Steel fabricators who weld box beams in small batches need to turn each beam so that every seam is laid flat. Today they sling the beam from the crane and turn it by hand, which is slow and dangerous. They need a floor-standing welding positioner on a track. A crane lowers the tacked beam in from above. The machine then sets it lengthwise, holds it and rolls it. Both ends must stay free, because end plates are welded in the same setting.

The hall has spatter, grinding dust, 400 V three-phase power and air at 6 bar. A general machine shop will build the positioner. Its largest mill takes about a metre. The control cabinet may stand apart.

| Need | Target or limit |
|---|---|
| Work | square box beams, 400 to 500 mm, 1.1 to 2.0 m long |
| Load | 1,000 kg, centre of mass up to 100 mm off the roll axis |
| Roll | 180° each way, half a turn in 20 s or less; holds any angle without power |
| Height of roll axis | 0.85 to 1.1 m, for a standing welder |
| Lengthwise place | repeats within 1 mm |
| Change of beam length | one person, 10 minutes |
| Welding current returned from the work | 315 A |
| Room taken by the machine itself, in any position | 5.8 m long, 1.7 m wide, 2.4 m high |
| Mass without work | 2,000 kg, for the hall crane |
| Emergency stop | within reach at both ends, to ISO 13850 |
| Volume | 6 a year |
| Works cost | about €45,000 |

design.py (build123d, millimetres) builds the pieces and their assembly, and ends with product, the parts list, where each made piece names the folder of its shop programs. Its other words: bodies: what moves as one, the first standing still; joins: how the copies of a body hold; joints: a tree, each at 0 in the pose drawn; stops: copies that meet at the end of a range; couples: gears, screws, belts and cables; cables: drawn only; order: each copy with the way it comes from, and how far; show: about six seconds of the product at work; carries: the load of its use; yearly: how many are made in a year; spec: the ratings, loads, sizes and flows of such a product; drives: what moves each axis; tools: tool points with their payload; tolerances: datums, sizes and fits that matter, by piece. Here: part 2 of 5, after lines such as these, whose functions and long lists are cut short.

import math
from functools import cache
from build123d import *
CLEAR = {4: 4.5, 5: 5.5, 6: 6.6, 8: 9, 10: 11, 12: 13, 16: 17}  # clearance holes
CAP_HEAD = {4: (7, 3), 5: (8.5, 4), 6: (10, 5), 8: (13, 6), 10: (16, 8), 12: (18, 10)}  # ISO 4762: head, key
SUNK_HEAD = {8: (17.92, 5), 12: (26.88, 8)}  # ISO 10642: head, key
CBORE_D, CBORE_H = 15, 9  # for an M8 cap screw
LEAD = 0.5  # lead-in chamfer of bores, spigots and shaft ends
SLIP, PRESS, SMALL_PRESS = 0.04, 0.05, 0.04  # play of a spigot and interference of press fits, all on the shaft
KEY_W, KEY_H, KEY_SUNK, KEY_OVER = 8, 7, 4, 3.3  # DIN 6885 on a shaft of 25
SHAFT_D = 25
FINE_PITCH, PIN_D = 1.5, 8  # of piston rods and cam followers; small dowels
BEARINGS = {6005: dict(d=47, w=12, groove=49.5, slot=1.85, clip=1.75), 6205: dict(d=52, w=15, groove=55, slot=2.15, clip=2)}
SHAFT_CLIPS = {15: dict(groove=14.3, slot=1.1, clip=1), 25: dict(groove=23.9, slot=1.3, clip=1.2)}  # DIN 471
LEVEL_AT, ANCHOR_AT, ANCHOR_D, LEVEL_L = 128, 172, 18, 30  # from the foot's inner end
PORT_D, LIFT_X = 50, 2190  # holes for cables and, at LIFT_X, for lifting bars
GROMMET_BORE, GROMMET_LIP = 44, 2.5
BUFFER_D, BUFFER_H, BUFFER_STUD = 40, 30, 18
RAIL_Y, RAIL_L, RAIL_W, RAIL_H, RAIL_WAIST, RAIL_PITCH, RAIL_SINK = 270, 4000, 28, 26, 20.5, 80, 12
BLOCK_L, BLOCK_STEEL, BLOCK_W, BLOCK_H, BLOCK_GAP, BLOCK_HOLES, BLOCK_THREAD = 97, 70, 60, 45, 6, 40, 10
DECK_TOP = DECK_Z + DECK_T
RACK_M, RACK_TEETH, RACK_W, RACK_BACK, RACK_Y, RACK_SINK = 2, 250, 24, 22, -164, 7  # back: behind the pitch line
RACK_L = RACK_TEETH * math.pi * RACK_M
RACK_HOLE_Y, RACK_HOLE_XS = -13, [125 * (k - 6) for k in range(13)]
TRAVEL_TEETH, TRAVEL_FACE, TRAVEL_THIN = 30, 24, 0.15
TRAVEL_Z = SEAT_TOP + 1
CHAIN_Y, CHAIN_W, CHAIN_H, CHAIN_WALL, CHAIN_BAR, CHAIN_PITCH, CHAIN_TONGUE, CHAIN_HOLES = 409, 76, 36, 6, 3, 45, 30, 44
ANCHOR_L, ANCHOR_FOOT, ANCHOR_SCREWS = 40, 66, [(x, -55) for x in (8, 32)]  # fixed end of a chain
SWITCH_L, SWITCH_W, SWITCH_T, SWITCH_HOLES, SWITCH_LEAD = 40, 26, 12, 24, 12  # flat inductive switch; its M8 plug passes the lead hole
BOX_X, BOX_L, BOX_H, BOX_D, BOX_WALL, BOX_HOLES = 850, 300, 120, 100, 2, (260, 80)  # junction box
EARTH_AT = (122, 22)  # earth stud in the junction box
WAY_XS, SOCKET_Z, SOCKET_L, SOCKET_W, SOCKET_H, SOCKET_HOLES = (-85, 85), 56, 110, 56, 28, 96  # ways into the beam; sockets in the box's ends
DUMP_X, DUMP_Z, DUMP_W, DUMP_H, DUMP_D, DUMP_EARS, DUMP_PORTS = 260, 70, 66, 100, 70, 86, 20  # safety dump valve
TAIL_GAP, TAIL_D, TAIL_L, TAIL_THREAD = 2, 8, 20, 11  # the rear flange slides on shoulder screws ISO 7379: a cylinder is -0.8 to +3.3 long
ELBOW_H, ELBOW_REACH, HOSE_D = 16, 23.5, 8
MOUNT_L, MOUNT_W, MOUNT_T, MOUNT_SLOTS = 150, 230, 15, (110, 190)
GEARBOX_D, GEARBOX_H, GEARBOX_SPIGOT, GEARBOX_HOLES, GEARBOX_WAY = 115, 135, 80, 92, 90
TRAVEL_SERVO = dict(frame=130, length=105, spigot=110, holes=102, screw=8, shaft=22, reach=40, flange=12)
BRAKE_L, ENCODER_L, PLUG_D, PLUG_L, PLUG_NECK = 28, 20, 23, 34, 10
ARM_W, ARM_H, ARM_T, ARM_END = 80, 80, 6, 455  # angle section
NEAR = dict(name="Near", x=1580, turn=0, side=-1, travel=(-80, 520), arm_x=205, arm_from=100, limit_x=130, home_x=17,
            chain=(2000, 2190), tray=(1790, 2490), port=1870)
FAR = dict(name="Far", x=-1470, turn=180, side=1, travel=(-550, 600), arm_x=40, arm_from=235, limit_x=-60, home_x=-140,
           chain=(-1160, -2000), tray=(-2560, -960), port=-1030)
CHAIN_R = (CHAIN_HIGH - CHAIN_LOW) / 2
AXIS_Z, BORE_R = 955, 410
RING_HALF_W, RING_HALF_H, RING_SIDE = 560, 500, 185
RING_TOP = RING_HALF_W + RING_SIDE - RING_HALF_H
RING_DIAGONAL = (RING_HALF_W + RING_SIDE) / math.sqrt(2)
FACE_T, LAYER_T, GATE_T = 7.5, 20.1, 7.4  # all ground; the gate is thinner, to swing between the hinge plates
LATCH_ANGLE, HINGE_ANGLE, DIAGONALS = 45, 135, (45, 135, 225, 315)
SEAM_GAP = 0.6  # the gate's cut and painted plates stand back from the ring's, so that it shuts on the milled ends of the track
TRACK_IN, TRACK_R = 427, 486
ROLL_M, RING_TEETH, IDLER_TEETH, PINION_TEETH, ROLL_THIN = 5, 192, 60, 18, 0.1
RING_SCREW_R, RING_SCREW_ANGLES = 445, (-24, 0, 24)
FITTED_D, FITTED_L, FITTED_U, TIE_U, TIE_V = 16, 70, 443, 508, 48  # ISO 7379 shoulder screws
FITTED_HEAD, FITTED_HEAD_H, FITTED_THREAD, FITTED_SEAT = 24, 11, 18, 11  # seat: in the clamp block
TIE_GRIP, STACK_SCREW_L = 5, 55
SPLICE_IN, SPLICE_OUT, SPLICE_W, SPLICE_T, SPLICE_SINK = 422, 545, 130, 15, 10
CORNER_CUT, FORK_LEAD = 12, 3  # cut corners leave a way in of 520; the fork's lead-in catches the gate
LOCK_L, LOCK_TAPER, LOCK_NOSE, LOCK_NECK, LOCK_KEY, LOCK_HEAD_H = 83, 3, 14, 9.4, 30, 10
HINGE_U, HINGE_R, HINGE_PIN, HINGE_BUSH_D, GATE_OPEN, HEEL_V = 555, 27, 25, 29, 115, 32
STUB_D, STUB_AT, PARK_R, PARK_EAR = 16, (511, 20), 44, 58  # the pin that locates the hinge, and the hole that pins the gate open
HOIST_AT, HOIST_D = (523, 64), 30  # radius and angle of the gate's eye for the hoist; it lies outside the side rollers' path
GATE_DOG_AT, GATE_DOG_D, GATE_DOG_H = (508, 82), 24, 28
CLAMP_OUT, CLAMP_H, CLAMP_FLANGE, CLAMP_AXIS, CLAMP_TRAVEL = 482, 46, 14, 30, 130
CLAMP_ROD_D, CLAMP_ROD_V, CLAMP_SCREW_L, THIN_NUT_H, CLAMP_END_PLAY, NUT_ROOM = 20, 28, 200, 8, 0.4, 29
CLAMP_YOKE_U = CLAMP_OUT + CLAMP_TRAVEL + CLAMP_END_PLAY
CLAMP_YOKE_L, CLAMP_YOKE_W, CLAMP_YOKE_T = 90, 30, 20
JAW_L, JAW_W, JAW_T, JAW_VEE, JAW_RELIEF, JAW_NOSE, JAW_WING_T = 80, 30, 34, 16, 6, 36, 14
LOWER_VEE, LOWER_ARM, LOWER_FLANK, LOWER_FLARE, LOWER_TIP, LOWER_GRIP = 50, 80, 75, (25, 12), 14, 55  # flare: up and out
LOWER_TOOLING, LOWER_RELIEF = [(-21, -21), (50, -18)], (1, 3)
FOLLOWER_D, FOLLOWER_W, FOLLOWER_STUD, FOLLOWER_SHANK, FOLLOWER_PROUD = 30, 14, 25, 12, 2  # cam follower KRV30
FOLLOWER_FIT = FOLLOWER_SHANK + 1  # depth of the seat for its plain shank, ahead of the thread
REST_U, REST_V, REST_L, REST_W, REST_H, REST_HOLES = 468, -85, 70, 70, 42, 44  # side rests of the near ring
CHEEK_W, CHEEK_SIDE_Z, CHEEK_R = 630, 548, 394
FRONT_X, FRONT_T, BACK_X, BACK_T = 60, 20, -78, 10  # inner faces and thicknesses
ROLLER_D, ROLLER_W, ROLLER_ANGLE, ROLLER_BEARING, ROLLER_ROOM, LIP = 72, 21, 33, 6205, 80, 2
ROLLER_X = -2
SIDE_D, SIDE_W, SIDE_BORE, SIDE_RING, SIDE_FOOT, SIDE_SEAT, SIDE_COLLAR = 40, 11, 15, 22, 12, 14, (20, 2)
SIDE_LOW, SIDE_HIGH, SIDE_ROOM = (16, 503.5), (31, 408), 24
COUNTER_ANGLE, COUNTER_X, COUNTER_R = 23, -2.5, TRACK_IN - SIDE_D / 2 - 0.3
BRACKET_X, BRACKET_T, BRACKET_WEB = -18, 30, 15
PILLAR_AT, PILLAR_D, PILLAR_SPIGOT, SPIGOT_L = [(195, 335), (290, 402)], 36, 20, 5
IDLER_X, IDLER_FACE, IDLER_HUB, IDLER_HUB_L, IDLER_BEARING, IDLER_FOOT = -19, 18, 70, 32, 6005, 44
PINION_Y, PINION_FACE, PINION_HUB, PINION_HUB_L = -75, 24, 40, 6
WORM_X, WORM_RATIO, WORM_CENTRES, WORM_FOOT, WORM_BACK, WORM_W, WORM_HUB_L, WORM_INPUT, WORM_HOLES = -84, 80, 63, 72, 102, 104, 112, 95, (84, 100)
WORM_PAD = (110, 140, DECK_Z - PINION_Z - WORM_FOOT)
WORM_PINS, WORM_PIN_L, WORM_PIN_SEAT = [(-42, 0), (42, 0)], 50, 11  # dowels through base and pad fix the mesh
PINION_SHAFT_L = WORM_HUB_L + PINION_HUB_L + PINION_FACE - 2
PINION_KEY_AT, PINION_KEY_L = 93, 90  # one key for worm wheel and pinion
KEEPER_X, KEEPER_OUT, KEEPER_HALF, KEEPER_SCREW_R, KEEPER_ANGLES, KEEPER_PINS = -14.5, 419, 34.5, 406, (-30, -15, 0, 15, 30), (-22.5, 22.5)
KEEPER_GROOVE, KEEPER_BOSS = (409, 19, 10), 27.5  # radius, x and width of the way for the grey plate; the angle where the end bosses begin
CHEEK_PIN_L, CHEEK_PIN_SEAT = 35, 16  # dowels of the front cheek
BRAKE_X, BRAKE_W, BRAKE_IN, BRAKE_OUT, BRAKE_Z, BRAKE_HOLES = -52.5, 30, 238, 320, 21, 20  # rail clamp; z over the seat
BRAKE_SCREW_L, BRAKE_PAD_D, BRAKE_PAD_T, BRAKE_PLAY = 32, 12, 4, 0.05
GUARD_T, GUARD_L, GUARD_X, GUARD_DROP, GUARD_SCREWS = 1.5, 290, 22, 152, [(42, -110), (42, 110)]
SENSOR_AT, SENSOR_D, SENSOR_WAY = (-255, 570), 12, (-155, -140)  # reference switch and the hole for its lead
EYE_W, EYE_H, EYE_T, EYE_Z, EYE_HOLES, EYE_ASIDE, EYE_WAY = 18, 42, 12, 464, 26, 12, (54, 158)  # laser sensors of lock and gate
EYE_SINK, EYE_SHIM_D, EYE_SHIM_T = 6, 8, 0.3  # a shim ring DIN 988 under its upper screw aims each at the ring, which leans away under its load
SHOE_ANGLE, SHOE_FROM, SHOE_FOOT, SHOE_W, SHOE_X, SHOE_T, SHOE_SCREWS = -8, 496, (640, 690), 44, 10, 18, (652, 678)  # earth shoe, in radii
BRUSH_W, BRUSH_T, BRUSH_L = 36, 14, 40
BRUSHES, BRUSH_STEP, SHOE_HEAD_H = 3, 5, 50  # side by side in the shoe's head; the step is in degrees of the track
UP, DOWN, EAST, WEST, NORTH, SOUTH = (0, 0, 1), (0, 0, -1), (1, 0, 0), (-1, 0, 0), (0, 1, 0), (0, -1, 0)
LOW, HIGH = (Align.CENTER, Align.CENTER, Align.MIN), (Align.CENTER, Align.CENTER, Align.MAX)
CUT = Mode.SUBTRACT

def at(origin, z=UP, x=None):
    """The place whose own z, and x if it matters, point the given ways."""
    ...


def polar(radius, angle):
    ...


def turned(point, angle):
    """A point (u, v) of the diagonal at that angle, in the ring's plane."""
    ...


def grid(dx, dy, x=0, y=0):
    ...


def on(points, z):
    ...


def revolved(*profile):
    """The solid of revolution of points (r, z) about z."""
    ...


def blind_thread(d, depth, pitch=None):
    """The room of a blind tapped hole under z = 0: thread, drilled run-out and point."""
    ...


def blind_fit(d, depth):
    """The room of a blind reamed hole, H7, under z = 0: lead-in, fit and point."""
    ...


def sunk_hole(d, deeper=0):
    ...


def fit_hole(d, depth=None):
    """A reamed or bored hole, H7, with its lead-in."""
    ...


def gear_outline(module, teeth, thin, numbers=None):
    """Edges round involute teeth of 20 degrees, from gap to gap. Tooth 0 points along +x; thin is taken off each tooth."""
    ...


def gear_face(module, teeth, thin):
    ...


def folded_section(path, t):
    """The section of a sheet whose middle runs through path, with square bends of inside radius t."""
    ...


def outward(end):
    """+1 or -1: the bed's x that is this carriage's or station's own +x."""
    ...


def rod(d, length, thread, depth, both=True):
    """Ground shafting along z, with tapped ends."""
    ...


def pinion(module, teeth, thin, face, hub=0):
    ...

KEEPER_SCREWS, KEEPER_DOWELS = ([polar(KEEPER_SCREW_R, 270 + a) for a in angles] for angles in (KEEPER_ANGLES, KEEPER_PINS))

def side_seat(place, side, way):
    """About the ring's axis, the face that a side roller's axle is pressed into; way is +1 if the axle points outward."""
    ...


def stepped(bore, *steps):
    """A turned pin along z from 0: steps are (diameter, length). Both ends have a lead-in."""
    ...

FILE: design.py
PILLAR_X, AXLE_END = BRACKET_X + BRACKET_T - SPIGOT_L + LEAD, 3.5  # an axle stands out so far beyond its bearings
PILLAR_STEPS = [(PILLAR_SPIGOT - SLIP, SPIGOT_L - LEAD), (PILLAR_D, FRONT_X - BRACKET_X - BRACKET_T), (PILLAR_SPIGOT - SLIP, SPIGOT_L - LEAD)]
IDLER_HELD, ROLLER_HELD = 2 * BEARINGS[IDLER_BEARING]["w"], BEARINGS[ROLLER_BEARING]["w"]
IDLER_STEPS = [(SHAFT_D, AXLE_END + IDLER_HELD), (31, 7), (IDLER_FOOT, FRONT_X - IDLER_X - LIP - IDLER_HELD - 7), (PILLAR_SPIGOT - SLIP, SPIGOT_L - LEAD)]
AXLE_STEPS = [(SHAFT_D + PRESS, BRACKET_WEB), (32, ROLLER_X + LIP - BRACKET_X - BRACKET_WEB), (SHAFT_D, ROLLER_HELD + AXLE_END)]  # k5 under a bearing 6205
SIDE_STEPS = [(SIDE_FOOT + SMALL_PRESS, SIDE_SEAT - LEAD), SIDE_COLLAR, (SIDE_BORE, SIDE_W + AXLE_END)]


def length_of(steps):
    return sum(length for _, length in steps)


def clip_groove(shaft, z):
    """The groove of a DIN 471 ring, from z upward."""
    groove, slot = SHAFT_CLIPS[shaft]["groove"], SHAFT_CLIPS[shaft]["slot"]
    add(revolved((groove / 2, z), (shaft, z), (shaft, z + slot), (groove / 2, z + slot)), mode=CUT)


@cache
def make_pillar():
    with BuildPart() as pillar:
        add(stepped(CLEAR[12], *PILLAR_STEPS))
    return pillar.part


@cache
def make_idler_axle():
    with BuildPart() as axle:
        add(stepped(0, *IDLER_STEPS))  # k5 under two bearings 6005
        clip_groove(SHAFT_D, AXLE_END - SHAFT_CLIPS[SHAFT_D]["slot"])
        with Locations((0, 0, length_of(IDLER_STEPS))):
            add(blind_thread(12, 28), mode=CUT)
    return axle.part


def pressed_axle(steps):
    """A foot that is pressed in, a collar, and a ground seat with the groove of a circlip."""
    with BuildPart() as axle:
        add(stepped(0, *steps))
        clip_groove(steps[-1][0], length_of(steps) - AXLE_END)
    return axle.part


@cache
def make_roller_axle():
    return pressed_axle(AXLE_STEPS)


@cache
def make_guide_axle():
    return pressed_axle(SIDE_STEPS)


def bearing_room(held, length, d, groove, slot, **_):
    """A bore along z: a lip, the seat of the bearings, the groove of a DIN 472 ring and a lead-in."""
    r, lip, clip = d / 2, d / 2 - 2.5, LIP + held
    return revolved((0, 0), (lip, 0), (lip, LIP), (r, LIP), (r, clip), (groove / 2, clip), (groove / 2, clip + slot), (r, clip + slot),
                    (r, length - LEAD), (r + LEAD, length), (0, length))


@cache
def make_roller():
    with BuildPart() as roller:
        Cylinder(ROLLER_D / 2, ROLLER_W, align=LOW)
        chamfer(roller.edges().filter_by(GeomType.CIRCLE), 2 * LEAD)
        add(bearing_room(ROLLER_HELD, ROLLER_W, **BEARINGS[ROLLER_BEARING]), mode=CUT)
    return roller.part


@cache
def make_idler():
    with BuildPart() as gear:
        extrude(gear_face(ROLL_M, IDLER_TEETH, ROLL_THIN), IDLER_FACE, dir=UP)
        Cylinder(IDLER_HUB / 2, IDLER_HUB_L, align=LOW)
        add(bearing_room(IDLER_HELD, IDLER_HUB_L, **BEARINGS[IDLER_BEARING]), mode=CUT)
    return gear.part


@cache
def make_roll_pinion():
    return pinion(ROLL_M, PINION_TEETH, ROLL_THIN, PINION_FACE, PINION_HUB_L)


@cache
def make_pinion_shaft():
    with BuildPart() as shaft:
        add(rod(SHAFT_D - SLIP, PINION_SHAFT_L, 8, 18))
        with BuildSketch(Plane.YZ.offset(SHAFT_D / 2 - KEY_SUNK)):
            with Locations((0, PINION_KEY_AT)):
                SlotOverall(PINION_KEY_L, KEY_W, rotation=90)  # DIN 6885
        extrude(amount=KEY_H, mode=CUT)
    return shaft.part


@cache
def make_reducer_pad():
    with BuildPart() as pad:
        Box(*WORM_PAD, align=LOW)
        with Locations(*on(grid(*WORM_HOLES), WORM_PAD[2])):
            Hole(CLEAR[8] / 2)
        with Locations(*on(WORM_PINS, WORM_PAD[2])):
            fit_hole(PIN_D)
    return pad.part


GUARD_PATH = [(GUARD_X + 35, -GUARD_T / 2), (GUARD_X, -GUARD_T / 2), (GUARD_X, -GUARD_DROP), (GUARD_X - 45, -GUARD_DROP)]


@cache
def make_gear_guard():
    """Along x; its y is the station's x, and it hangs from z = 0."""
    with BuildPart() as guard:
        extrude(Plane.YZ * folded_section(GUARD_PATH, GUARD_T), GUARD_L / 2, both=True)
        with Locations(*[(y, x, 0) for x, y in GUARD_SCREWS]):
            Hole(CLEAR[6] / 2, GUARD_T)
    return guard.part


def sector(inner, outer, start, sweep):
    with BuildSketch(mode=Mode.PRIVATE) as arc:
        with BuildLine():
            a, b = CenterArc((0, 0), inner, start, sweep), CenterArc((0, 0), outer, start, sweep)
            Line(a @ 0, b @ 0)
            Line(a @ 1, b @ 1)
        make_face()
    return arc.sketch


COUNTER_AT = [polar(COUNTER_R, 270 + side * COUNTER_ANGLE) for side in (-1, 1)]
KEEPER_FILLET, KEEPER_TOOLING = 8, [polar(401, 270 + side * 33) for side in (-1, 1)]


@cache
def make_keeper():
    """Reaches through the bore of the grey plate, 1 clear of it, and carries two side rollers and both counter rollers. Its z is the station's x."""
    radius, start, width = KEEPER_GROOVE
    with BuildPart() as keeper:
        extrude(Plane.XY.offset(KEEPER_X) * sector(CHEEK_R, KEEPER_OUT, 270 - KEEPER_HALF, 2 * KEEPER_HALF), FRONT_X - KEEPER_X, dir=UP)
        extrude(Plane.XY.offset(start) * sector(radius, KEEPER_OUT + 1, 180, 180), width, dir=UP, mode=CUT)
        extrude(Plane.XY.offset(KEEPER_X) * sector(CHEEK_R - 1, KEEPER_OUT + 1, 270 - KEEPER_BOSS, 2 * KEEPER_BOSS), COUNTER_X - KEEPER_X, dir=UP, mode=CUT)
        with BuildSketch(Plane.XY.offset(KEEPER_X)):
            for side in (-1, 1):
                with Locations(Rot(0, 0, 270 + side * SIDE_HIGH[0]) * Pos(SIDE_HIGH[1] + SIDE_ROOM, side * SIDE_ROOM)):
                    RectangleRounded(2 * SIDE_ROOM, 4 * SIDE_ROOM, KEEPER_FILLET)  # a flat for each side roller
        extrude(amount=start + width - KEEPER_X, mode=CUT)
        with Locations(*[side_seat(SIDE_HIGH, side, 1) for side in (-1, 1)]):
            fit_hole(SIDE_FOOT)
        with Locations(*[at(p, DOWN) for p in on(COUNTER_AT, COUNTER_X)]):
            add(blind_fit(SIDE_FOOT, SIDE_SEAT + 1), mode=CUT)
        with Locations(*on(KEEPER_SCREWS, FRONT_X)):
            add(blind_thread(8, 22), mode=CUT)
        with Locations(*on(KEEPER_DOWELS, FRONT_X)):
            add(blind_fit(PIN_D, CHEEK_PIN_SEAT), mode=CUT)
        with Locations(*on(KEEPER_TOOLING, FRONT_X)):
            Hole(CLEAR[6] / 2)  # tooling holes
    return keeper.part


BRAKE_H = BLOCK_H - BLOCK_GAP
BRAKE_SLOT = (-RAIL_W / 2 - BRAKE_PLAY, RAIL_W / 2 + 1, RAIL_H + 1 - BLOCK_GAP)  # from, to, depth


@cache
def make_rail_clamp():
    """Straddles the profile rail 30 along y, with +x outward. Its inner jaw is set against the rail before it is screwed tight."""
    start, stop, depth = BRAKE_SLOT
    with BuildPart() as clamp:
        with Locations((BRAKE_IN - RAIL_Y, 0)):
            Box(BRAKE_OUT - BRAKE_IN, BRAKE_W, BRAKE_H, align=(Align.MIN, Align.CENTER, Align.MIN))
        with Locations((start, 0)):
            Box(stop - start, BRAKE_W, depth, align=(Align.MIN, Align.CENTER, Align.MIN), mode=CUT)
        with Locations(at((BRAKE_OUT - RAIL_Y, 0, BRAKE_Z - BLOCK_GAP), EAST)):
            Hole(16 / 2, BRAKE_OUT - RAIL_Y - stop)
        with Locations(*[(way * BRAKE_HOLES / 2, 0, BRAKE_H) for way in (-1, 1)]):
            Hole(8 / 2)
    return clamp.part


# ================================================================ rings, about z
def fitted_at(angle, side):
    return turned((FITTED_U, side * TIE_V), angle)


def segment_screws(middle):
    return [polar(RING_SCREW_R, middle + a) for a in RING_SCREW_ANGLES]


# The sides of each diagonal that belong to the ring's body; the gate lies between the upper two.
BODY_SIDES = {45: (-1,), 135: (1,), 225: (-1, 1), 315: (-1, 1)}
BODY_QUARTERS, GATE_QUARTER = (0, 180, 270), 90
REST_SCREWS = [(REST_U, REST_V + way * REST_HOLES / 2) for way in (-1, 1)]
REST_ANGLES = (0, 180)


def octagon():
    corners = [(RING_HALF_W, RING_SIDE), (RING_TOP, RING_HALF_H), (-RING_TOP, RING_HALF_H), (-RING_HALF_W, RING_SIDE)]
    with BuildSketch(mode=Mode.PRIVATE) as outline:
        Polygon(*corners, *[(-x, -y) for x, y in corners], align=None)
        Circle(BORE_R, mode=CUT)
    return outline.sketch


def gate_wedge(gap=0):
    """The quarter between the upper diagonals, less a gap along each."""
    return Face(Wire.make_polygon([turned((gap, gap), LATCH_ANGLE), turned((2 * RING_HALF_W, gap), LATCH_ANGLE), turned((2 * RING_HALF_W, -gap), HINGE_ANGLE)]))


def stack_sink(t):
    """How deep a screw's head lies in a back plate, so that its tip ends flush with the face plate."""
    return 2 * (LAYER_T + t) - STACK_SCREW_L


def ring_plate(back):
    """Three quarters of a face plate. The back one takes the screws' heads on z = 0, the other their threads."""
    screws = [p for middle in BODY_QUARTERS for p in segment_screws(middle)]
    ties = [turned((TIE_U, side * TIE_V), a) for a in DIAGONALS for side in BODY_SIDES[a]]
    with BuildPart() as plate:
        extrude(octagon() - gate_wedge(), FACE_T, dir=UP)
        with Locations(*on([fitted_at(a, side) for a in DIAGONALS for side in BODY_SIDES[a]], FACE_T)):
            fit_hole(FITTED_D)
        with Locations(at((*turned(STUB_AT, HINGE_ANGLE), 0), DOWN) if back else (*turned(STUB_AT, HINGE_ANGLE), FACE_T)):
            fit_hole(STUB_D)
        with Locations(*on(ties + ([turned(p, a) for a in REST_ANGLES for p in REST_SCREWS] if back else screws), FACE_T)):
            Hole(8 / 2)
        if back:
            with Locations(*[at(p, DOWN) for p in on(screws, 0)]):
                sunk_hole(8, stack_sink(FACE_T))
    return plate.part


@cache
def make_ring_face():
    return ring_plate(False)


@cache
def make_ring_back():
    return ring_plate(True)


def gate_plate(back):
    """The top quarter, with a lug round the hinge. Its heel meets the ring's edge when the gate is open."""
    heel = turned((RING_DIAGONAL - HINGE_U, HEEL_V), -GATE_OPEN)
    spot = lambda u, v: turned((HINGE_U + u, v), HINGE_ANGLE)
    edge = RING_DIAGONAL - HINGE_U
    lug = [spot(edge - 5, -SEAM_GAP), spot(edge - 5, -70), spot(edge, -70), spot(*polar(HINGE_R, -45)), spot(heel[0], heel[1] - 14), spot(*heel), spot(*polar(HINGE_R, 70)), spot(0, -SEAM_GAP)]
    with BuildPart() as plate:
        with BuildSketch():
            add(octagon() & gate_wedge(SEAM_GAP))
            Polygon(*lug, align=None)
            with Locations(spot(0, 0)):
                Circle(HINGE_R)
        extrude(amount=GATE_T)
        with Locations(at((*spot(0, 0), 0), DOWN) if back else (*spot(0, 0), GATE_T)):
            fit_hole(HINGE_BUSH_D)
        with Locations(*on([fitted_at(LATCH_ANGLE, 1), fitted_at(HINGE_ANGLE, -1)], GATE_T)):
            fit_hole(FITTED_D)
        with Locations(*[at(p, DOWN) for p in on(segment_screws(GATE_QUARTER), 0)]):
            sunk_hole(8, stack_sink(GATE_T)) if back else Hole(8 / 2)
        with Locations((*(polar(*HOIST_AT) if back else turned(GATE_DOG_AT, LATCH_ANGLE)), GATE_T)):
            Hole((HOIST_D if back else 8) / 2)
    return plate.part


@cache
def make_gate_face():
    return gate_plate(False)


@cache
def make_gate_back():
    return gate_plate(True)


@cache
def make_gate_dog():
    """What the gate's sensor sees."""
    with BuildPart() as dog:
        Cylinder(GATE_DOG_D / 2, GATE_DOG_H, align=LOW)
        chamfer(dog.edges().group_by(Axis.Z)[-1], LEAD)
        with Locations((0, 0, GATE_DOG_H)):
            CounterBoreHole(CLEAR[8] / 2, CBORE_D / 2, CBORE_H + 1)
    return dog.part


def segment(face, middle):
    with BuildPart() as quarter:
        extrude(face, LAYER_T, dir=UP)
        with Locations(*on([fitted_at(middle - 45, 1), fitted_at(middle + 45, -1)], LAYER_T)):
            fit_hole(FITTED_D)
        with Locations(*on(segment_screws(middle), LAYER_T)):
            Hole(CLEAR[8] / 2)
    return quarter.part


@cache
def make_track_segment():
    return segment(sector(TRACK_IN, TRACK_R, 45, 90), 90)


GEAR_MIDDLE = 90 + 180 / RING_TEETH  # half a pitch on, so that both ends lie in tooth gaps


@cache
def make_gear_segment():
    root, start, stop = ROLL_M * (RING_TEETH / 2 - 1.25), GEAR_MIDDLE - 45, GEAR_MIDDLE + 45
    teeth = gear_outline(ROLL_M, RING_TEETH, ROLL_THIN, range(RING_TEETH // 8 + 1, 3 * RING_TEETH // 8 + 1))
    rim = [Edge.make_line(polar(root, a), polar(TRACK_IN, a)) for a in (start, stop)]
    bore = Edge.make_three_point_arc(*(polar(TRACK_IN, a) for a in (start, GEAR_MIDDLE, stop)))
    return segment(Face(Wire([*teeth, *rim, bore])), GEAR_MIDDLE)


PARK_AT = turned((-PARK_R, FITTED_D / 2 + 0.5), GATE_OPEN)  # from the hinge: just behind the open gate's seam


def cut_corner(side):
    """The two ends of the bevel on an inner corner of a seam plate or clamp block."""
    return [(SPLICE_IN, side * (SPLICE_W / 2 - CORNER_CUT)), (SPLICE_IN + CORNER_CUT, side * SPLICE_W / 2)]


def fork_lead(side):
    """Bevels the long edge of the face z = 0, where the gate comes in."""
    half = side * SPLICE_W / 2
    with BuildSketch(Plane.YZ, mode=Mode.PRIVATE) as bevel:
        Polygon((half - side * FORK_LEAD, 0), (half, 0), (half, FORK_LEAD), align=None)
    extrude(bevel.sketch, 2 * SPLICE_OUT, dir=EAST, mode=CUT)


def seam_plate(angle):
    """Covers the seam of that diagonal on the grey face."""
    sides, eared, half = BODY_SIDES[angle], angle == HINGE_ANGLE, SPLICE_W / 2
    inner = {side: [(SPLICE_IN, side * half)] if side in sides else cut_corner(side) for side in (-1, 1)}
    with BuildPart() as plate:
        with BuildSketch():
            ear = [(HINGE_U + HINGE_R, -PARK_EAR), (HINGE_U + HINGE_R, HINGE_R)] if eared else []
            Polygon(*inner[-1], (SPLICE_OUT, -half), *ear, (SPLICE_OUT, half), *inner[1][::-1], align=None)
        extrude(amount=SPLICE_T)
        with Locations(*[(FITTED_U, side * TIE_V, SPLICE_T) for side in sides]):
            CounterBoreHole(FITTED_D / 2, (FITTED_HEAD + 1) / 2, SPLICE_SINK)  # ISO 7379
        with Locations(*[(TIE_U, side * TIE_V, SPLICE_T) for side in sides]):
            CounterBoreHole(CLEAR[8] / 2, CBORE_D / 2, SPLICE_T - TIE_GRIP)
        if angle == LATCH_ANGLE:
            fork_lead(1)
            with Locations((FITTED_U, TIE_V, SPLICE_T)):
                fit_hole(FITTED_D)  # for the lock pin
        if eared:
            with Locations(*on([STUB_AT, (HINGE_U + PARK_AT[0], PARK_AT[1])], SPLICE_T)):
                fit_hole(STUB_D)
            with Locations((HINGE_U, 0, SPLICE_T)):
                fit_hole(HINGE_PIN)
    return plate.part


@cache
def make_splice_plate():
    return seam_plate(DIAGONALS[-1])


@cache
def make_latch_plate():
    return seam_plate(LATCH_ANGLE)


@cache
def make_hinge_plate():
    return seam_plate(HINGE_ANGLE)


LOCK_RELIEF = 4


@cache
def make_lock_pin():
    """Its tapered nose draws gate and ring into line. It seats on z = 0 in the clamp block, and its head stays free."""
    r = (FITTED_D - SLIP) / 2
    with BuildPart() as pin:
        add(revolved((0, -FITTED_THREAD), (5, -FITTED_THREAD), (6, 1 - FITTED_THREAD), (6, -LOCK_RELIEF), (LOCK_NECK / 2, -LOCK_RELIEF), (LOCK_NECK / 2, 0),
                     (LOCK_NOSE / 2, 0), (r, LOCK_TAPER), (r, LOCK_L), (0, LOCK_L)))
        with Locations((0, 0, LOCK_L + LOCK_HEAD_H)):
            add(hex_socket(LOCK_KEY, LOCK_HEAD_H))
    return pin.part


def stub_steps(d):
    return [(d - SLIP, FACE_T - LEAD), (d + PRESS, CLAMP_FLANGE)]


def stub(d):
    """Pressed into a hinge plate or clamp block, with its nose in a gate's bush or a ring's plate."""
    with BuildPart() as pin:
        add(stepped(0, *stub_steps(d)))
        with Locations((0, 0, length_of(stub_steps(d)))):
            add(blind_thread(6, 9), mode=CUT)  # to draw it out
    return pin.part


@cache
def make_stub_pin():
    return stub(STUB_D)


@cache
def make_hinge_pin():
    return stub(HINGE_PIN)


@cache
def make_hinge_bush():
    with BuildPart() as bush:
        Cylinder((HINGE_BUSH_D + PRESS) / 2, GATE_T - 0.2, align=LOW)
        chamfer(bush.edges().group_by(Axis.Z)[-1], LEAD)
        Cylinder((HINGE_PIN + PRESS) / 2, 3 * GATE_T, mode=CUT)  # closes to size when it is pressed in
    return bush.part


CLAMP_EAR = [(SPLICE_OUT - 15, -SPLICE_W / 2), (HINGE_U + HINGE_R, -HINGE_R), (HINGE_U + HINGE_R, HINGE_R), (SPLICE_OUT - 15, SPLICE_W / 2)]
BLOCK_PINS = {HINGE_PIN: (HINGE_U, 0), STUB_D: (STUB_AT[0], -STUB_AT[1])}
CLAMP_ROD_BORE = CLAMP_ROD_D + 0.1  # the rods are stock shafting


@cache
def make_clamp_block():
    """Lies on the ring's orange face with z = 0, along u."""
    with BuildPart() as block:
        with BuildSketch():
            Polygon(*cut_corner(-1), *CLAMP_EAR, *cut_corner(1)[::-1], align=None)
        extrude(amount=CLAMP_H)
        with Locations((CLAMP_OUT, 0, CLAMP_FLANGE)):
            Box(SPLICE_W, SPLICE_W, CLAMP_H, align=(Align.MIN, Align.CENTER, Align.MIN), mode=CUT)
        for side in (-1, 1):
            fork_lead(side)
        with Locations(*[at((CLAMP_OUT, side * CLAMP_ROD_V, CLAMP_AXIS), EAST) for side in (-1, 1)]):
            fit_hole(CLAMP_ROD_BORE)
        with Locations(at((CLAMP_OUT, 0, CLAMP_AXIS), EAST)):
            CounterBoreHole(16 / 2, NUT_ROOM / 2, 2 * THIN_NUT_H)  # M16, with room for the screw's two nuts
        with Locations(*[at((FITTED_U, side * TIE_V, 0), DOWN) for side in (-1, 1)]):
            fit_hole(FITTED_D, FITTED_SEAT)  # ISO 7379: the shoulder, not the neck, takes the clamping force
            add(blind_thread(12, FITTED_SEAT + FITTED_THREAD + 4), mode=CUT)
        with Locations(*[(TIE_U, side * TIE_V, CLAMP_FLANGE) for side in (-1, 1)]):
            CounterBoreHole(CLEAR[8] / 2, CBORE_D / 2, CLAMP_FLANGE - TIE_GRIP)
        for d, spot in BLOCK_PINS.items():
            with Locations((*spot, CLAMP_FLANGE)):
                fit_hole(d)
    return block.part


@cache
def make_clamp_rod():
    return rod(CLAMP_ROD_D, CLAMP_YOKE_U - SPLICE_IN, 8, 18)


@cache
def make_clamp_yoke():
    with BuildPart() as yoke:
        Box(CLAMP_YOKE_L, CLAMP_YOKE_W, CLAMP_YOKE_T, align=LOW)
        with Locations((0, 0, CLAMP_YOKE_T)):
            Hole(16.5 / 2)
            with GridLocations(2 * CLAMP_ROD_V, 1, 2, 1):
                Hole(CLEAR[8] / 2)
    return yoke.part


@cache
def make_jaw():
    """Its vee, on top, takes an upper corner of the work; the low wings leave a way in of 520."""
    with BuildPart() as jaw:
        Box(JAW_L, JAW_W, JAW_WING_T, align=LOW)
        Box(JAW_NOSE, JAW_W, JAW_T, align=LOW)
        with BuildSketch(Plane.XZ):
            Polygon((0, JAW_T - JAW_VEE), (JAW_VEE, JAW_T), (-JAW_VEE, JAW_T), align=None)
            with Locations((0, JAW_T - JAW_VEE)):
                Rectangle(JAW_RELIEF, JAW_RELIEF)  # relief for the corner
        extrude(amount=JAW_W, both=True, mode=CUT)
        with Locations(*[(side * CLAMP_ROD_V, 0, JAW_WING_T) for side in (-1, 1)]):
            sunk_hole(8)
    return jaw.part


def lower_spot(up, inward):
    """A point of the lower jaw, from the corner of the work and along its two sides."""
    u, v = turned((up, inward), 135)
    return u - LOWER_VEE, v


FOLLOWER_SEAT = at((*lower_spot(-FOLLOWER_D / 2, LOWER_ARM), 0), (*polar(1, 225), 0), UP)


def lower_outline():
    (rise, out), top = LOWER_FLARE, LOWER_FLANK + LOWER_FLARE[0]
    inside = [(top, -out - LOWER_TIP), (top, -out), (top - rise, 0), (-FOLLOWER_PROUD, 0), (-FOLLOWER_PROUD, LOWER_ARM), (-FOLLOWER_D, LOWER_ARM)]
    with BuildSketch(mode=Mode.PRIVATE) as outline:
        Polygon((0, -JAW_L / 2), (0, JAW_L / 2), *[lower_spot(*p) for p in inside], align=None)
    return outline.sketch


@cache
def make_lower_jaw():
    """Its back is x = 0. The work rolls lengthwise on the follower at the end of its arm, and its flared flank guides a crane's load in from 12 aside."""
    with BuildPart() as jaw:
        with BuildSketch():
            add(lower_outline())
            with Locations(lower_spot(*LOWER_RELIEF)):
                Circle(JAW_RELIEF, mode=CUT)  # relief for the corner
            with Locations(*[lower_spot(*p) for p in LOWER_TOOLING]):
                Circle(CLEAR[6] / 2, mode=CUT)  # tooling holes
        extrude(amount=JAW_W / 2, both=True)
        with Locations(*[at((-2 * LOWER_GRIP, side * CLAMP_ROD_V, 0), WEST) for side in (-1, 1)]):
            CounterBoreHole(CLEAR[8] / 2, CBORE_D / 2, LOWER_GRIP)
        with Locations(FOLLOWER_SEAT):
            fit_hole(12, FOLLOWER_FIT)
            add(blind_thread(12, FOLLOWER_STUD + 3, FINE_PITCH), mode=CUT)  # cam follower KRV30
    return jaw.part


@cache
def make_side_rest():
    """Holds a long screw, set by hand and locked by a nut, as a gauge for the side of the work."""
    with BuildPart() as rest:
        Box(REST_L, REST_W, REST_H, align=LOW)
        with Locations(at((REST_L / 2, 0, REST_H / 2), EAST)):
            Hole(16 / 2)
        with Locations(*[(0, side * REST_HOLES / 2, REST_H) for side in (-1, 1)]):
            CounterBoreHole(CLEAR[8] / 2, CBORE_D / 2, CBORE_H)
    return rest.part


# ================================================================ bought parts
def hex_socket(key, depth):
    with BuildPart(mode=Mode.PRIVATE) as socket:
        with BuildSketch():
            RegularPolygon(key / 2, 6, major_radius=False)
        extrude(amount=-depth)
    return socket.part


@cache
def make_cap_screw(d, length):
    (head, key), r = CAP_HEAD[d], d / 2
    with BuildPart() as screw:
        add(revolved((0, -length), (r - 0.5, -length), (r, 0.5 - length), (r, 0), (head / 2, 0), (head / 2, 0.9 * d), (head / 2 - 0.1 * d, d), (0, d)))
        with Locations((0, 0, d)):
            add(hex_socket(key, 0.55 * d), mode=CUT)
    return screw.part


@cache
def make_sunk_screw(d, length):
    (head, key), r = SUNK_HEAD[d], d / 2
    with BuildPart() as screw:
        add(revolved((0, -length), (r - 0.8, -length), (r, 0.8 - length), (r, r - head / 2), (head / 2, 0), (0, 0)))
        add(hex_socket(key, 0.44 * d), mode=CUT)
    return screw.part


@cache
def make_levelling_screw():
    with BuildPart() as screw:
        add(revolved((0, -LEVEL_L), (7.4, -LEVEL_L), (8, 0.6 - LEVEL_L), (8, 0), (0, 0)))
        add(hex_socket(8, 11.7), mode=CUT)
    return screw.part


@cache
def make_rail_screw():
    """A set screw M16 with a brass pad, which doesn't mark the rail."""
    pad, tip = BRAKE_PAD_D / 2, -BRAKE_SCREW_L - BRAKE_PAD_T
    with BuildPart() as screw:
        add(revolved((0, tip), (pad, tip), (pad, -BRAKE_SCREW_L), (7.4, -BRAKE_SCREW_L), (8, 0.6 - BRAKE_SCREW_L), (8, 0), (0, 0)))
        add(hex_socket(8, 10), mode=CUT)
    return screw.part


def hexagon(key, height):
    """A chamfered hexagon on z = 0."""
    with BuildPart(mode=Mode.PRIVATE) as prism:
        with Locations((0, 0, height)):
            add(hex_socket(key, height))
        corner, edge = key / math.sqrt(3) + 0.01, 0.062 * key
        add(revolved((0, 0), (key / 2 - 0.01, 0), (corner, edge), (corner, height - edge), (key / 2 - 0.01, height), (0, height)), mode=Mode.INTERSECT)
    return prism.part


@cache
def make_hex_bolt(length):
    with BuildPart() as bolt:
        add(hexagon(24, 10))
        add(revolved((0, -length), (7.4, -length), (8, 0.6 - length), (8, 0), (0, 0)))
    return bolt.part


@cache
def make_nut(d, key, height):
    with BuildPart() as nut:
        add(hexagon(key, height))
        Cylinder(d / 2, 4 * height, mode=CUT)
    return nut.part


@cache
def make_ring(outer, inner, height):
    """A washer, bush or bearing ring on z = 0."""
    with BuildPart() as ring:
        Cylinder(outer / 2, height, align=LOW)
        Cylinder(inner / 2, height, align=LOW, mode=CUT)
    return ring.part


@cache
def make_dowel(d, length):
    with BuildPart() as pin:
        Cylinder(d / 2, length, align=LOW)
        chamfer(pin.edges().filter_by(GeomType.CIRCLE), 0.8)
    return pin.part


def shoulder_screw(d, length, thread_d, thread_l, neck, head_d, head_h, key):
    """ISO 7379; the shoulder ends on z = 0, over a neck of (diameter, length)."""
    r, m, head, top = (d - SLIP) / 2, thread_d / 2, head_d / 2, length + head_h
    with BuildPart() as screw:
        add(revolved((0, -thread_l), (m - 1, -thread_l), (m, 1 - thread_l), (m, -neck[1]), (neck[0] / 2, -neck[1]), (neck[0] / 2, 0), (r - LEAD, 0), (r, LEAD), (r, length),
                     (head, length), (head, top - 1), (head - 1, top), (0, top)))
        with Locations((0, 0, top)):
            add(hex_socket(key, 0.6 * head_h), mode=CUT)
    return screw.part


@cache
def make_fitted_screw():
    return shoulder_screw(FITTED_D, FITTED_L, 12, FITTED_THREAD, (9.6, 4), FITTED_HEAD, FITTED_HEAD_H, 8)


@cache
def make_tail_screw():
    return shoulder_screw(TAIL_D, TAIL_L, 6, TAIL_THREAD, (4.6, 2.6), 13, 5.5, 4)


@cache
def make_side_roller():
    with BuildPart() as ring:
        add(make_ring(SIDE_D, SIDE_RING + 0.1, SIDE_W))
        chamfer(ring.edges().filter_by(GeomType.CIRCLE).group_by(SortBy.RADIUS)[-1], 2 * LEAD)
    return ring.part


FOLLOWER_HUB, FOLLOWER_WASHER = 21, 0.6


@cache
def make_follower_stud():
    hub, top = FOLLOWER_HUB / 2, FOLLOWER_W + 2 * FOLLOWER_WASHER
    with BuildPart() as stud:
        add(revolved((0, -FOLLOWER_STUD), (5, -FOLLOWER_STUD), (6, 1 - FOLLOWER_STUD), (6, 0), (hub, 0), (hub, top), (0, top)))
        with Locations((0, 0, top)):
            add(hex_socket(6, 6), mode=CUT)
    return stud.part

@cache
def make_shaft_circlip(shaft, lug, back, eye, wide, gap):
    """DIN 471, sprung into its groove."""
    inner, across = SHAFT_CLIPS[shaft]["groove"] / 2, (gap + wide) / 2
    with BuildPart() as ring:
        with BuildSketch() as flat:
            with Locations((0, 0.2 * back)):
                Circle(inner + 0.8 * back)
            with Locations((-across, -0.6 * inner), (across, -0.6 * inner)):
                Rectangle(wide, inner + lug, align=(Align.CENTER, Align.MAX))
            Circle(inner + lug, mode=Mode.INTERSECT)
            Circle(inner, mode=CUT)
            Rectangle(gap, inner + 2 * lug, align=(Align.CENTER, Align.MAX), mode=CUT)
            fillet(flat.vertices(), 0.15 * back)
            with Locations(*[(side * across, -math.sqrt((inner + lug - eye) ** 2 - across**2)) for side in (-1, 1)]):
                Circle(eye / 2, mode=CUT)  # for the pliers
        extrude(amount=SHAFT_CLIPS[shaft]["clip"])
    return ring.part


@cache
def make_bore_circlip(bearing, lug, back, gap, eye=2.5):
    """DIN 472, sprung into its groove."""
    outer = BEARINGS[bearing]["groove"] / 2
    reach, across = outer - lug + eye, gap / 2 + eye
    turn = math.asin(across / reach)
    with BuildPart() as ring:
        with BuildSketch() as flat:
            Circle(outer + back)
            with Locations((0, -0.2 * back)):
                Circle(outer - 0.8 * back, mode=CUT)
            with Locations(Rot(0, 0, math.degrees(turn)) * Pos(-gap / 4, -outer)):
                Rectangle(2 * eye + gap / 2, 2 * lug)
            mirror(about=Plane.YZ)
            Circle(outer, mode=Mode.INTERSECT)
            Rectangle(gap, 2 * outer, align=(Align.CENTER, Align.MAX), mode=CUT)
            fillet(flat.vertices(), 0.2 * back)
            with Locations(*[(side * across, -reach * math.cos(turn)) for side in (-1, 1)]):
                Circle(eye / 2, mode=CUT)  # for the pliers
        extrude(amount=BEARINGS[bearing]["clip"])
    return ring.part


@cache
def make_key(length):
    with BuildPart() as key:
        with BuildSketch():
            SlotOverall(length, KEY_W)
        extrude(amount=KEY_H)
    return key.part


def rail_bar(length, play):
    w, n, h = RAIL_W / 2 + play, RAIL_WAIST / 2 + play, RAIL_H
    half = [(w, -play), (w, 0.45 * h), (n, 0.58 * h), (n, 0.68 * h), (w, 0.8 * h), (w, 0.95 * h + play), (w - 0.05 * h, h + play)]
    with BuildPart(mode=Mode.PRIVATE) as bar:
        with BuildSketch(Plane.YZ):
            Polygon(*half, *[(-y, z) for y, z in reversed(half)], align=None)
        extrude(amount=length / 2, both=True)
    return bar.part


@cache
def make_rail(length):
    with BuildPart() as rail:
        add(rail_bar(length, 0))
        with Locations((0, 0, RAIL_H)):
            with GridLocations(RAIL_PITCH, 1, length // RAIL_PITCH, 1):
                CounterBoreHole(CLEAR[8] / 2, 7, RAIL_SINK, RAIL_H)
    return rail.part


@cache
def make_guide_block():
    with BuildPart() as block:
        with Locations((0, 0, BLOCK_GAP)):
            Box(BLOCK_STEEL, BLOCK_W, BLOCK_H - BLOCK_GAP, align=LOW)
            Box(BLOCK_L, BLOCK_W - 2, BLOCK_H - BLOCK_GAP - 2, align=LOW)  # end caps with wipers
        add(rail_bar(BLOCK_L, 0.05), mode=CUT)
        with Locations(*on(grid(BLOCK_HOLES, BLOCK_HOLES), BLOCK_H)):
            Cylinder(8 / 2, BLOCK_THREAD, align=HIGH, mode=CUT)
    return block.part


@cache
def make_rack():
    """Along x, with its pitch line on y = 0, its teeth toward +y and half a gap at each end."""
    pitch, slope = math.pi * RACK_M, math.tan(math.radians(20))
    tip, root = (RACK_M, pitch / 4 - RACK_M * slope), (-1.25 * RACK_M, pitch / 4 + 1.25 * RACK_M * slope)
    middles = [RACK_L / 2 - pitch * (k + 0.5) for k in range(RACK_TEETH)]
    teeth = [(x + way * half, y) for x in middles for way, (y, half) in ((1, root), (1, tip), (-1, tip), (-1, root))]
    with BuildPart() as rack:
        extrude(Face(Wire.make_polygon([(-RACK_L / 2, -RACK_BACK), (RACK_L / 2, -RACK_BACK), (RACK_L / 2, root[0]), *teeth, (-RACK_L / 2, root[0])])), RACK_W, dir=UP)
        with Locations(*[(x, RACK_HOLE_Y, RACK_W) for x in RACK_HOLE_XS]):
            CounterBoreHole(7 / 2, 11 / 2, RACK_SINK, RACK_W)
    return rack.part


@cache
def make_buffer_stud():
    return revolved((0, -BUFFER_STUD), (4, -BUFFER_STUD), (4, 0), (BUFFER_D / 2, 0), (BUFFER_D / 2, 2), (0, 2))


@cache
def make_buffer():
    return revolved((0, 2), (BUFFER_D / 2, 2), (BUFFER_D / 2, BUFFER_H - 3), (BUFFER_D / 2 - 3, BUFFER_H), (0, BUFFER_H))


def chain(end):
    """A drag chain in (x, z) about the middle of its loop, which bulges toward +x. A tongue at its moving end takes two screws."""
    way = outward(end)
    low = way * (end["chain"][0] - end["chain"][1])
    high = way * (end["x"] - end["chain"][1]) + end["arm_x"] + ARM_W
    arc = math.pi * CHAIN_R
    length = arc - low - high
    count = round(length / CHAIN_PITCH)

    def link(s):
        if s < -low:
            return Location((low + s, 0, -CHAIN_R))
        if s < arc - low:
            angle = 180 * (s + low) / arc
            return Location((0, 0, 0), (0, -angle, 0)) * Location((0, 0, -CHAIN_R))
        return Location((arc - low - s, 0, CHAIN_R), (0, 180, 0))

    with BuildPart() as links:
        for side in (-1, 1):
            with BuildSketch(Plane.XZ.offset(side * (CHAIN_W - CHAIN_WALL) / 2)):
                add(sector(CHAIN_R - CHAIN_H / 2, CHAIN_R + CHAIN_H / 2, -90, 180))
                for start, z in ((low, -CHAIN_R), (high, CHAIN_R)):
                    with Locations((start / 2, z)):
                        Rectangle(-start, CHAIN_H)
            extrude(amount=CHAIN_WALL / 2, both=True)
        with Locations(*[link((k + 0.5) * length / count) * Location((0, 0, z * (CHAIN_H / 2 - 1 - CHAIN_BAR / 2))) for k in range(count) for z in (-1, 1)]):
            Box(CHAIN_PITCH / 2, CHAIN_W - CHAIN_WALL, CHAIN_BAR)
        with Locations(*[link(k * length / count) * Location((0, side * CHAIN_W / 2, 0)) for k in range(1, count) for side in (-1, 1)]):
            Box(3, 4, 2 * CHAIN_H, mode=CUT)  # seams between the links
        with Locations((high + 5, 0, CHAIN_R - CHAIN_H / 2)):
            Box(CHAIN_TONGUE + 5, CHAIN_W, CHAIN_BAR, align=(Align.MAX, Align.CENTER, Align.MIN))
            with Locations((-5 - CHAIN_TONGUE / 2, 0, CHAIN_BAR)):
                with GridLocations(1, CHAIN_HOLES, 1, 2):
                    Hole(CLEAR[5] / 2, CHAIN_BAR)
    return links.part


@cache
def make_chain_anchor():
    """The chain's fixed end: it straddles the last link, and its foot lies toward the beam."""
    along = (Align.MIN, Align.CENTER, Align.MIN)
    with BuildPart() as anchor:
        Box(ANCHOR_L, CHAIN_W + 2 * CHAIN_BAR, CHAIN_H + CHAIN_BAR, align=along)
        Box(ANCHOR_L, ANCHOR_FOOT, CHAIN_BAR, align=(Align.MIN, Align.MAX, Align.MIN))
        Box(ANCHOR_L, CHAIN_W + 0.4, CHAIN_H + 0.2, align=along, mode=CUT)
        with Locations(*on(ANCHOR_SCREWS, CHAIN_BAR)):
            Hole(CLEAR[5] / 2)
    return anchor.part


@cache
def make_near_chain():
    return chain(NEAR)


@cache
def make_far_chain():
    return chain(FAR)


@cache
def make_switch():
    with BuildPart() as switch:
        Box(SWITCH_L, SWITCH_W, SWITCH_T, align=LOW)
        with Locations(*[(way * SWITCH_HOLES / 2, 0, SWITCH_T) for way in (-1, 1)]):
            CounterBoreHole(CLEAR[4] / 2, 4, 6)
    return switch.part


@cache
def make_roll_switch():
    """A threaded barrel with its nut; it senses toward -z."""
    with BuildPart() as switch:
        with Locations((0, 0, -BACK_T - 2)):
            Cylinder(SENSOR_D / 2, 46, align=LOW)
        add(hexagon(17, 4))
    return switch.part


@cache
def make_laser_sensor():
    """It looks along +y."""
    with BuildPart() as sensor:
        Box(EYE_W, EYE_H, EYE_T, align=LOW)
        with Locations(*[(0, way * EYE_HOLES / 2, EYE_T) for way in (-1, 1)]):
            CounterBoreHole(CLEAR[4] / 2, 4, EYE_SINK)
        with Locations(at((0, EYE_H / 2, EYE_T / 2), NORTH)):
            Cylinder(4, 1, align=HIGH, mode=CUT)  # window
    return sensor.part


SHOE_TERMINAL = (SHOE_W / 2 + 10, TRACK_R - sum(SHOE_FOOT) / 2, FRONT_X - 18)
BRUSH_SEATS = [Pos(0, TRACK_R) * Rot(0, 0, k * BRUSH_STEP) * Pos(0, -TRACK_R) for k in range(BRUSHES)]


@cache
def make_shoe_holder():
    """The track lies on y = 0, and z is the station's x. The blade stands between the ring's face plates; its foot insulates it from the cheek."""
    down, (top, bottom) = (Align.CENTER, Align.MAX, Align.CENTER), SHOE_FOOT
    with BuildPart() as holder:
        with Locations((0, TRACK_R - SHOE_FROM, SHOE_X)):
            Box(SHOE_W, bottom - SHOE_FROM, SHOE_T, align=down)
        extrude(Pos(0, TRACK_R, SHOE_X) * sector(SHOE_FROM, SHOE_FROM + SHOE_HEAD_H, 270, (BRUSHES - 0.5) * BRUSH_STEP), SHOE_T / 2, both=True)
        with Locations((0, TRACK_R - top, FRONT_X)):
            Box(SHOE_W, bottom - top, FRONT_X - SHOE_X, align=(Align.CENTER, Align.MAX, Align.MAX))
        with Locations(at(SHOE_TERMINAL, EAST)):
            Cylinder(10, 12, align=HIGH)
        with Locations(*[seat * Pos(0, 0, SHOE_X) for seat in BRUSH_SEATS]):
            Box(BRUSH_W + 0.2, BRUSH_L, BRUSH_T + 0.2, align=down, mode=CUT)
        with Locations(*[(0, TRACK_R - r, FRONT_X) for r in SHOE_SCREWS]):
            Cylinder(8 / 2, 14, align=HIGH, mode=CUT)
    return holder.part


@cache
def make_shoe_brush():
    with BuildPart() as brush:
        with Locations((0, 0, SHOE_X)):
            Box(BRUSH_W, BRUSH_L, BRUSH_T, align=(Align.CENTER, Align.MAX, Align.CENTER))
        chamfer(brush.edges().filter_by(Axis.Z).group_by(Axis.Y)[-1], 2)
    return brush.part


BOX_LID_SCREWS = grid(BOX_L - 16, BOX_H - 16)
SOCKET_WALL = 6
STRIP_AT, STRIP_L, STRIP_H, STRIP_HOLES, STRIP_WAYS, STRIP_PITCH = [(-25, 0), (25, 0)], 99, 22, 80, 14, 5


@cache
def make_junction_box():
    with BuildPart() as box:
        Box(BOX_L, BOX_H, BOX_D, align=LOW)
        with Locations((0, 0, BOX_WALL)):
            Box(BOX_L - 2 * BOX_WALL, BOX_H - 2 * BOX_WALL, BOX_D, align=LOW, mode=CUT)
        with Locations(*on(BOX_LID_SCREWS, BOX_D)):
            Box(14, 14, 14, align=HIGH)
            Cylinder(4 / 2, 12, align=HIGH, mode=CUT)
        with Locations(*[(x, y + way * STRIP_HOLES / 2, BOX_WALL) for x, y in STRIP_AT for way in (-1, 1)]):
            Cylinder(5, 10, align=LOW)
            Cylinder(4 / 2, 10, align=LOW, mode=CUT)
        with Locations(*[at((way * BOX_L / 2, 0, SOCKET_Z), (way, 0, 0)) for way in (-1, 1)]):
            Box(SOCKET_L, SOCKET_W, SOCKET_WALL, align=HIGH)
            Box(SOCKET_L - 34, SOCKET_W - 10, SOCKET_WALL, align=HIGH, mode=CUT)
            with GridLocations(SOCKET_HOLES, 1, 2, 1):
                Cylinder(4 / 2, SOCKET_WALL, align=HIGH, mode=CUT)
        with Locations(*[(x, 0) for x in WAY_XS]):
            Cylinder(PORT_D / 2, 3 * BOX_WALL, mode=CUT)
        with Locations(*grid(*BOX_HOLES), EARTH_AT):
            Cylinder(CLEAR[6] / 2, 3 * BOX_WALL, mode=CUT)
    return box.part


@cache
def make_grommet(wall, hole=PORT_D, clear=GROMMET_BORE, lip=GROMMET_LIP):
    """Lines a hole in a wall under z = 0."""
    bore, neck, rim = clear / 2, hole / 2, hole / 2 + lip
    with BuildPart() as grommet:
        add(revolved((bore, lip), (rim, lip), (rim, 0), (neck, 0), (neck, -wall), (rim, -wall), (neck - 1, -wall - lip), (bore, -wall - lip)))
    return grommet.part


@cache
def make_box_lid():
    with BuildPart() as lid:
        Box(BOX_L, BOX_H, 2 * BOX_WALL, align=LOW)
        with Locations(*BOX_LID_SCREWS):
            Cylinder(CLEAR[4] / 2, 5 * BOX_WALL, mode=CUT)
    return lid.part


DUMP_AIR, DUMP_LEAD, DUMP_SOCKET = 6, -8, 18  # y of its air ports and of its lead; depth of the ports


@cache
def make_dump_valve():
    """Outlets and lead are in its back, on z = 0, and the inlet in its front."""
    outlets = [(way * DUMP_PORTS / 2, DUMP_AIR) for way in (-1, 1)]
    with BuildPart() as valve:
        Box(DUMP_EARS + 18, 30, 8, align=LOW)
        with Locations((0, -20)):
            Box(DUMP_W, DUMP_H, DUMP_D, align=LOW)
        with Locations(at((DUMP_W / 2, -45, DUMP_D / 2), EAST)):
            Cylinder(10, 35, align=LOW)  # silencer
        Cylinder(PORT_D / 2 + 2 * GROMMET_LIP, 2 * GROMMET_LIP, align=LOW, mode=CUT)
        with GridLocations(DUMP_EARS, 1, 2, 1):
            Cylinder(CLEAR[6] / 2, 20, mode=CUT)
        with Locations(*outlets):
            Cylinder(HOSE_D / 2 + 0.1, DUMP_SOCKET, align=LOW, mode=CUT)
            Cylinder(3.5, DUMP_D / 2, align=LOW, mode=CUT)
        with Locations((0, DUMP_AIR, DUMP_D / 2)):
            Box(DUMP_PORTS + 10, 10, 10, mode=CUT)
        with Locations((0, DUMP_AIR, DUMP_D)):
            Cylinder(16 / 2, DUMP_SOCKET, align=HIGH, mode=CUT)
            Cylinder(4.5, DUMP_D / 2, align=HIGH, mode=CUT)
    return valve.part


@cache
def make_air_inlet():
    """A union that screws into the dump valve."""
    with BuildPart() as union:
        add(hexagon(20, 8))
        Cylinder(16 / 2, 36)
        Cylinder(HOSE_D / 2 + 0.1, 36, mode=CUT)
    return union.part


@cache
def make_base_socket():
    with BuildPart() as socket:
        Box(SOCKET_L, SOCKET_W, 4, align=LOW)
        Box(SOCKET_L - 28, SOCKET_W, SOCKET_H, align=LOW)
        with Locations((0, 0, SOCKET_H)):
            Box(SOCKET_L - 36, SOCKET_W - 8, 14, align=HIGH, mode=CUT)
            with Locations((SOCKET_L / 2 - 20, SOCKET_W / 2 - 6)):
                Box(6, 6, 14, align=HIGH)  # key
        with GridLocations(SOCKET_HOLES, 1, 2, 1):
            Cylinder(CLEAR[4] / 2, 10, mode=CUT)
    return socket.part


@cache
def make_terminal_strip():
    with BuildPart() as strip:
        Box(19, STRIP_L, 6, align=LOW)
        with GridLocations(1, STRIP_PITCH, 1, STRIP_WAYS):
            Box(30, STRIP_PITCH - 0.5, STRIP_H, align=LOW)
        with GridLocations(1, STRIP_HOLES, 1, 2):
            Cylinder(CLEAR[4] / 2, 14, mode=CUT)
    return strip.part


def servo_body(frame, height):
    """A square with its corners cut back for the flange's screws."""
    with BuildPart(mode=Mode.PRIVATE) as body:
        Box(frame, frame, height, align=LOW)
        chamfer(body.edges().filter_by(Axis.Z), 0.32 * frame)
    return body.part


def plug_spots(servo):
    """The power and encoder sockets, on the motor's +y side."""
    return [(0, servo["frame"] / 2, servo["length"] - z) for z in (56, 20)]


@cache
def servo_stator(frame, length, spigot, holes, screw, shaft, reach, flange):
    """The flange lies on z = 0 and the shaft points down."""
    with BuildPart() as case:
        add(servo_body(frame, length))
        Box(frame, frame, flange, align=LOW)
        Cylinder(spigot / 2 - 0.02, 3, align=HIGH)
        with Locations(*[at(p, NORTH) for p in plug_spots(dict(frame=frame, length=length))]):
            Cylinder(PLUG_D / 2, PLUG_NECK, align=LOW)
        with Locations((0, 0, flange + 8)):
            Cylinder(0.28 * frame + 0.5, length - flange - 16, align=LOW, mode=CUT)
        Cylinder(shaft / 2 + 0.03, 3 * length, mode=CUT)
        with Locations(*grid(holes, holes)):
            Cylinder(CLEAR[screw] / 2, 3 * flange, mode=CUT)
    return case.part


@cache
def servo_rotor(frame, length, spigot, holes, screw, shaft, reach, flange):
    with BuildPart() as rotor:
        with Locations((0, 0, -reach)):
            Cylinder(shaft / 2, reach + length + BRAKE_L + 8, align=LOW)
            with Locations((shaft / 2, 0, 2)):
                Box(5, 6, reach - 12, align=LOW)  # key
        with Locations((0, 0, flange + 8.05)):
            Cylinder(0.28 * frame, length - flange - 16.1, align=LOW)
    return rotor.part


@cache
def servo_brake(frame, length, shaft, **_):
    with BuildPart() as brake:
        with Locations((0, 0, length)):
            add(servo_body(frame - 4, BRAKE_L))
            Cylinder(shaft / 2 + 0.2, BRAKE_L, align=LOW, mode=CUT)
    return brake.part


@cache
def servo_encoder(frame, length, shaft, **_):
    with BuildPart() as cap:
        with Locations((0, 0, length + BRAKE_L)):
            Cylinder(0.4 * frame, ENCODER_L, align=LOW)
        fillet(cap.edges().group_by(Axis.Z)[-1], 5)
        with Locations((0, 0, length + BRAKE_L)):
            Cylinder(shaft / 2 + 0.5, 10, align=LOW, mode=CUT)
    return cap.part


@cache
def make_motor_plug():
    return revolved((PLUG_D / 2, 0), (14, 0), (14, 14), (11, 16), (11, PLUG_L - 6), (8, PLUG_L), (0, PLUG_L), (0, PLUG_NECK), (PLUG_D / 2, PLUG_NECK))


GEARBOX_DROP = DECK_TOP + MOUNT_T - TRAVEL_Z - TRAVEL_FACE  # from the flange to the shaft's shoulder
CARRIER_TOP = 70


@cache
def make_gearbox_housing():
    """The output flange lies on z = 0."""
    servo = TRAVEL_SERVO
    with BuildPart() as housing:
        Cylinder(GEARBOX_D / 2, GEARBOX_H, align=LOW)
        Box(GEARBOX_D, GEARBOX_D, 20, align=LOW)
        with Locations((0, 0, GEARBOX_H)):
            Box(servo["frame"], servo["frame"], 22, align=HIGH)
            Cylinder(servo["spigot"] / 2, 4, align=HIGH, mode=CUT)
            with Locations(*grid(servo["holes"], servo["holes"])):
                Cylinder(8 / 2, 16, align=HIGH, mode=CUT)
        add(revolved((0, 0), (0, -36), (32, -36), (GEARBOX_SPIGOT / 2 - 2, -12), (GEARBOX_SPIGOT / 2 - 0.02, -10), (GEARBOX_SPIGOT / 2 - 0.02, 0)))
        add(revolved((0, -40), (20.03, -40), (20.03, 9.95), (45, 9.95), (45, CARRIER_TOP + 10.55), (18.03, CARRIER_TOP + 10.55), (18.03, GEARBOX_H), (0, GEARBOX_H)), mode=CUT)
        with Locations(*grid(GEARBOX_HOLES, GEARBOX_HOLES)):
            Cylinder(8 / 2, 17, align=LOW, mode=CUT)
    return housing.part


@cache
def make_gearbox_output():
    r, tip = (SHAFT_D - 0.02) / 2, 1 - GEARBOX_DROP - TRAVEL_FACE
    with BuildPart() as output:
        add(revolved((0, tip), (r - LEAD, tip), (r, tip + LEAD), (r, -GEARBOX_DROP), (20, -GEARBOX_DROP), (20, 10), (44, 10), (44, CARRIER_TOP), (0, CARRIER_TOP)))
        with Locations((r, 0, tip + 2)):
            Box(6, KEY_W - 0.02, TRAVEL_FACE - 4, align=LOW)  # key
        with Locations((0, 0, tip)):
            Cylinder(8 / 2, 20, align=LOW, mode=CUT)
    return output.part


def motor_socket(servo):
    """The room for a motor's keyed shaft under z = 0."""
    with BuildPart(mode=Mode.PRIVATE) as room:
        Cylinder(servo["shaft"] / 2 + 0.01, servo["reach"] + 1, align=HIGH)
        with Locations((servo["shaft"] / 2, 0)):
            Box(5.4, 6.02, servo["reach"] + 1, align=HIGH)
    return room.part


@cache
def make_gearbox_input():
    with BuildPart() as sun:
        add(revolved((0, CARRIER_TOP + 0.05), (24, CARRIER_TOP + 0.05), (24, CARRIER_TOP + 10.5), (18, CARRIER_TOP + 10.5), (18, GEARBOX_H - 8), (0, GEARBOX_H - 8)))
        with Locations((0, 0, GEARBOX_H)):
            add(motor_socket(TRAVEL_SERVO), mode=CUT)
    return sun.part


WHEEL_R, WHEEL_W, WORM_R, HOLLOW_D = 50.5, 28, 12, 40
WORM_AXIS = at((0, WORM_INPUT, -WORM_CENTRES), NORTH, EAST)  # the motor's flange on the reducer
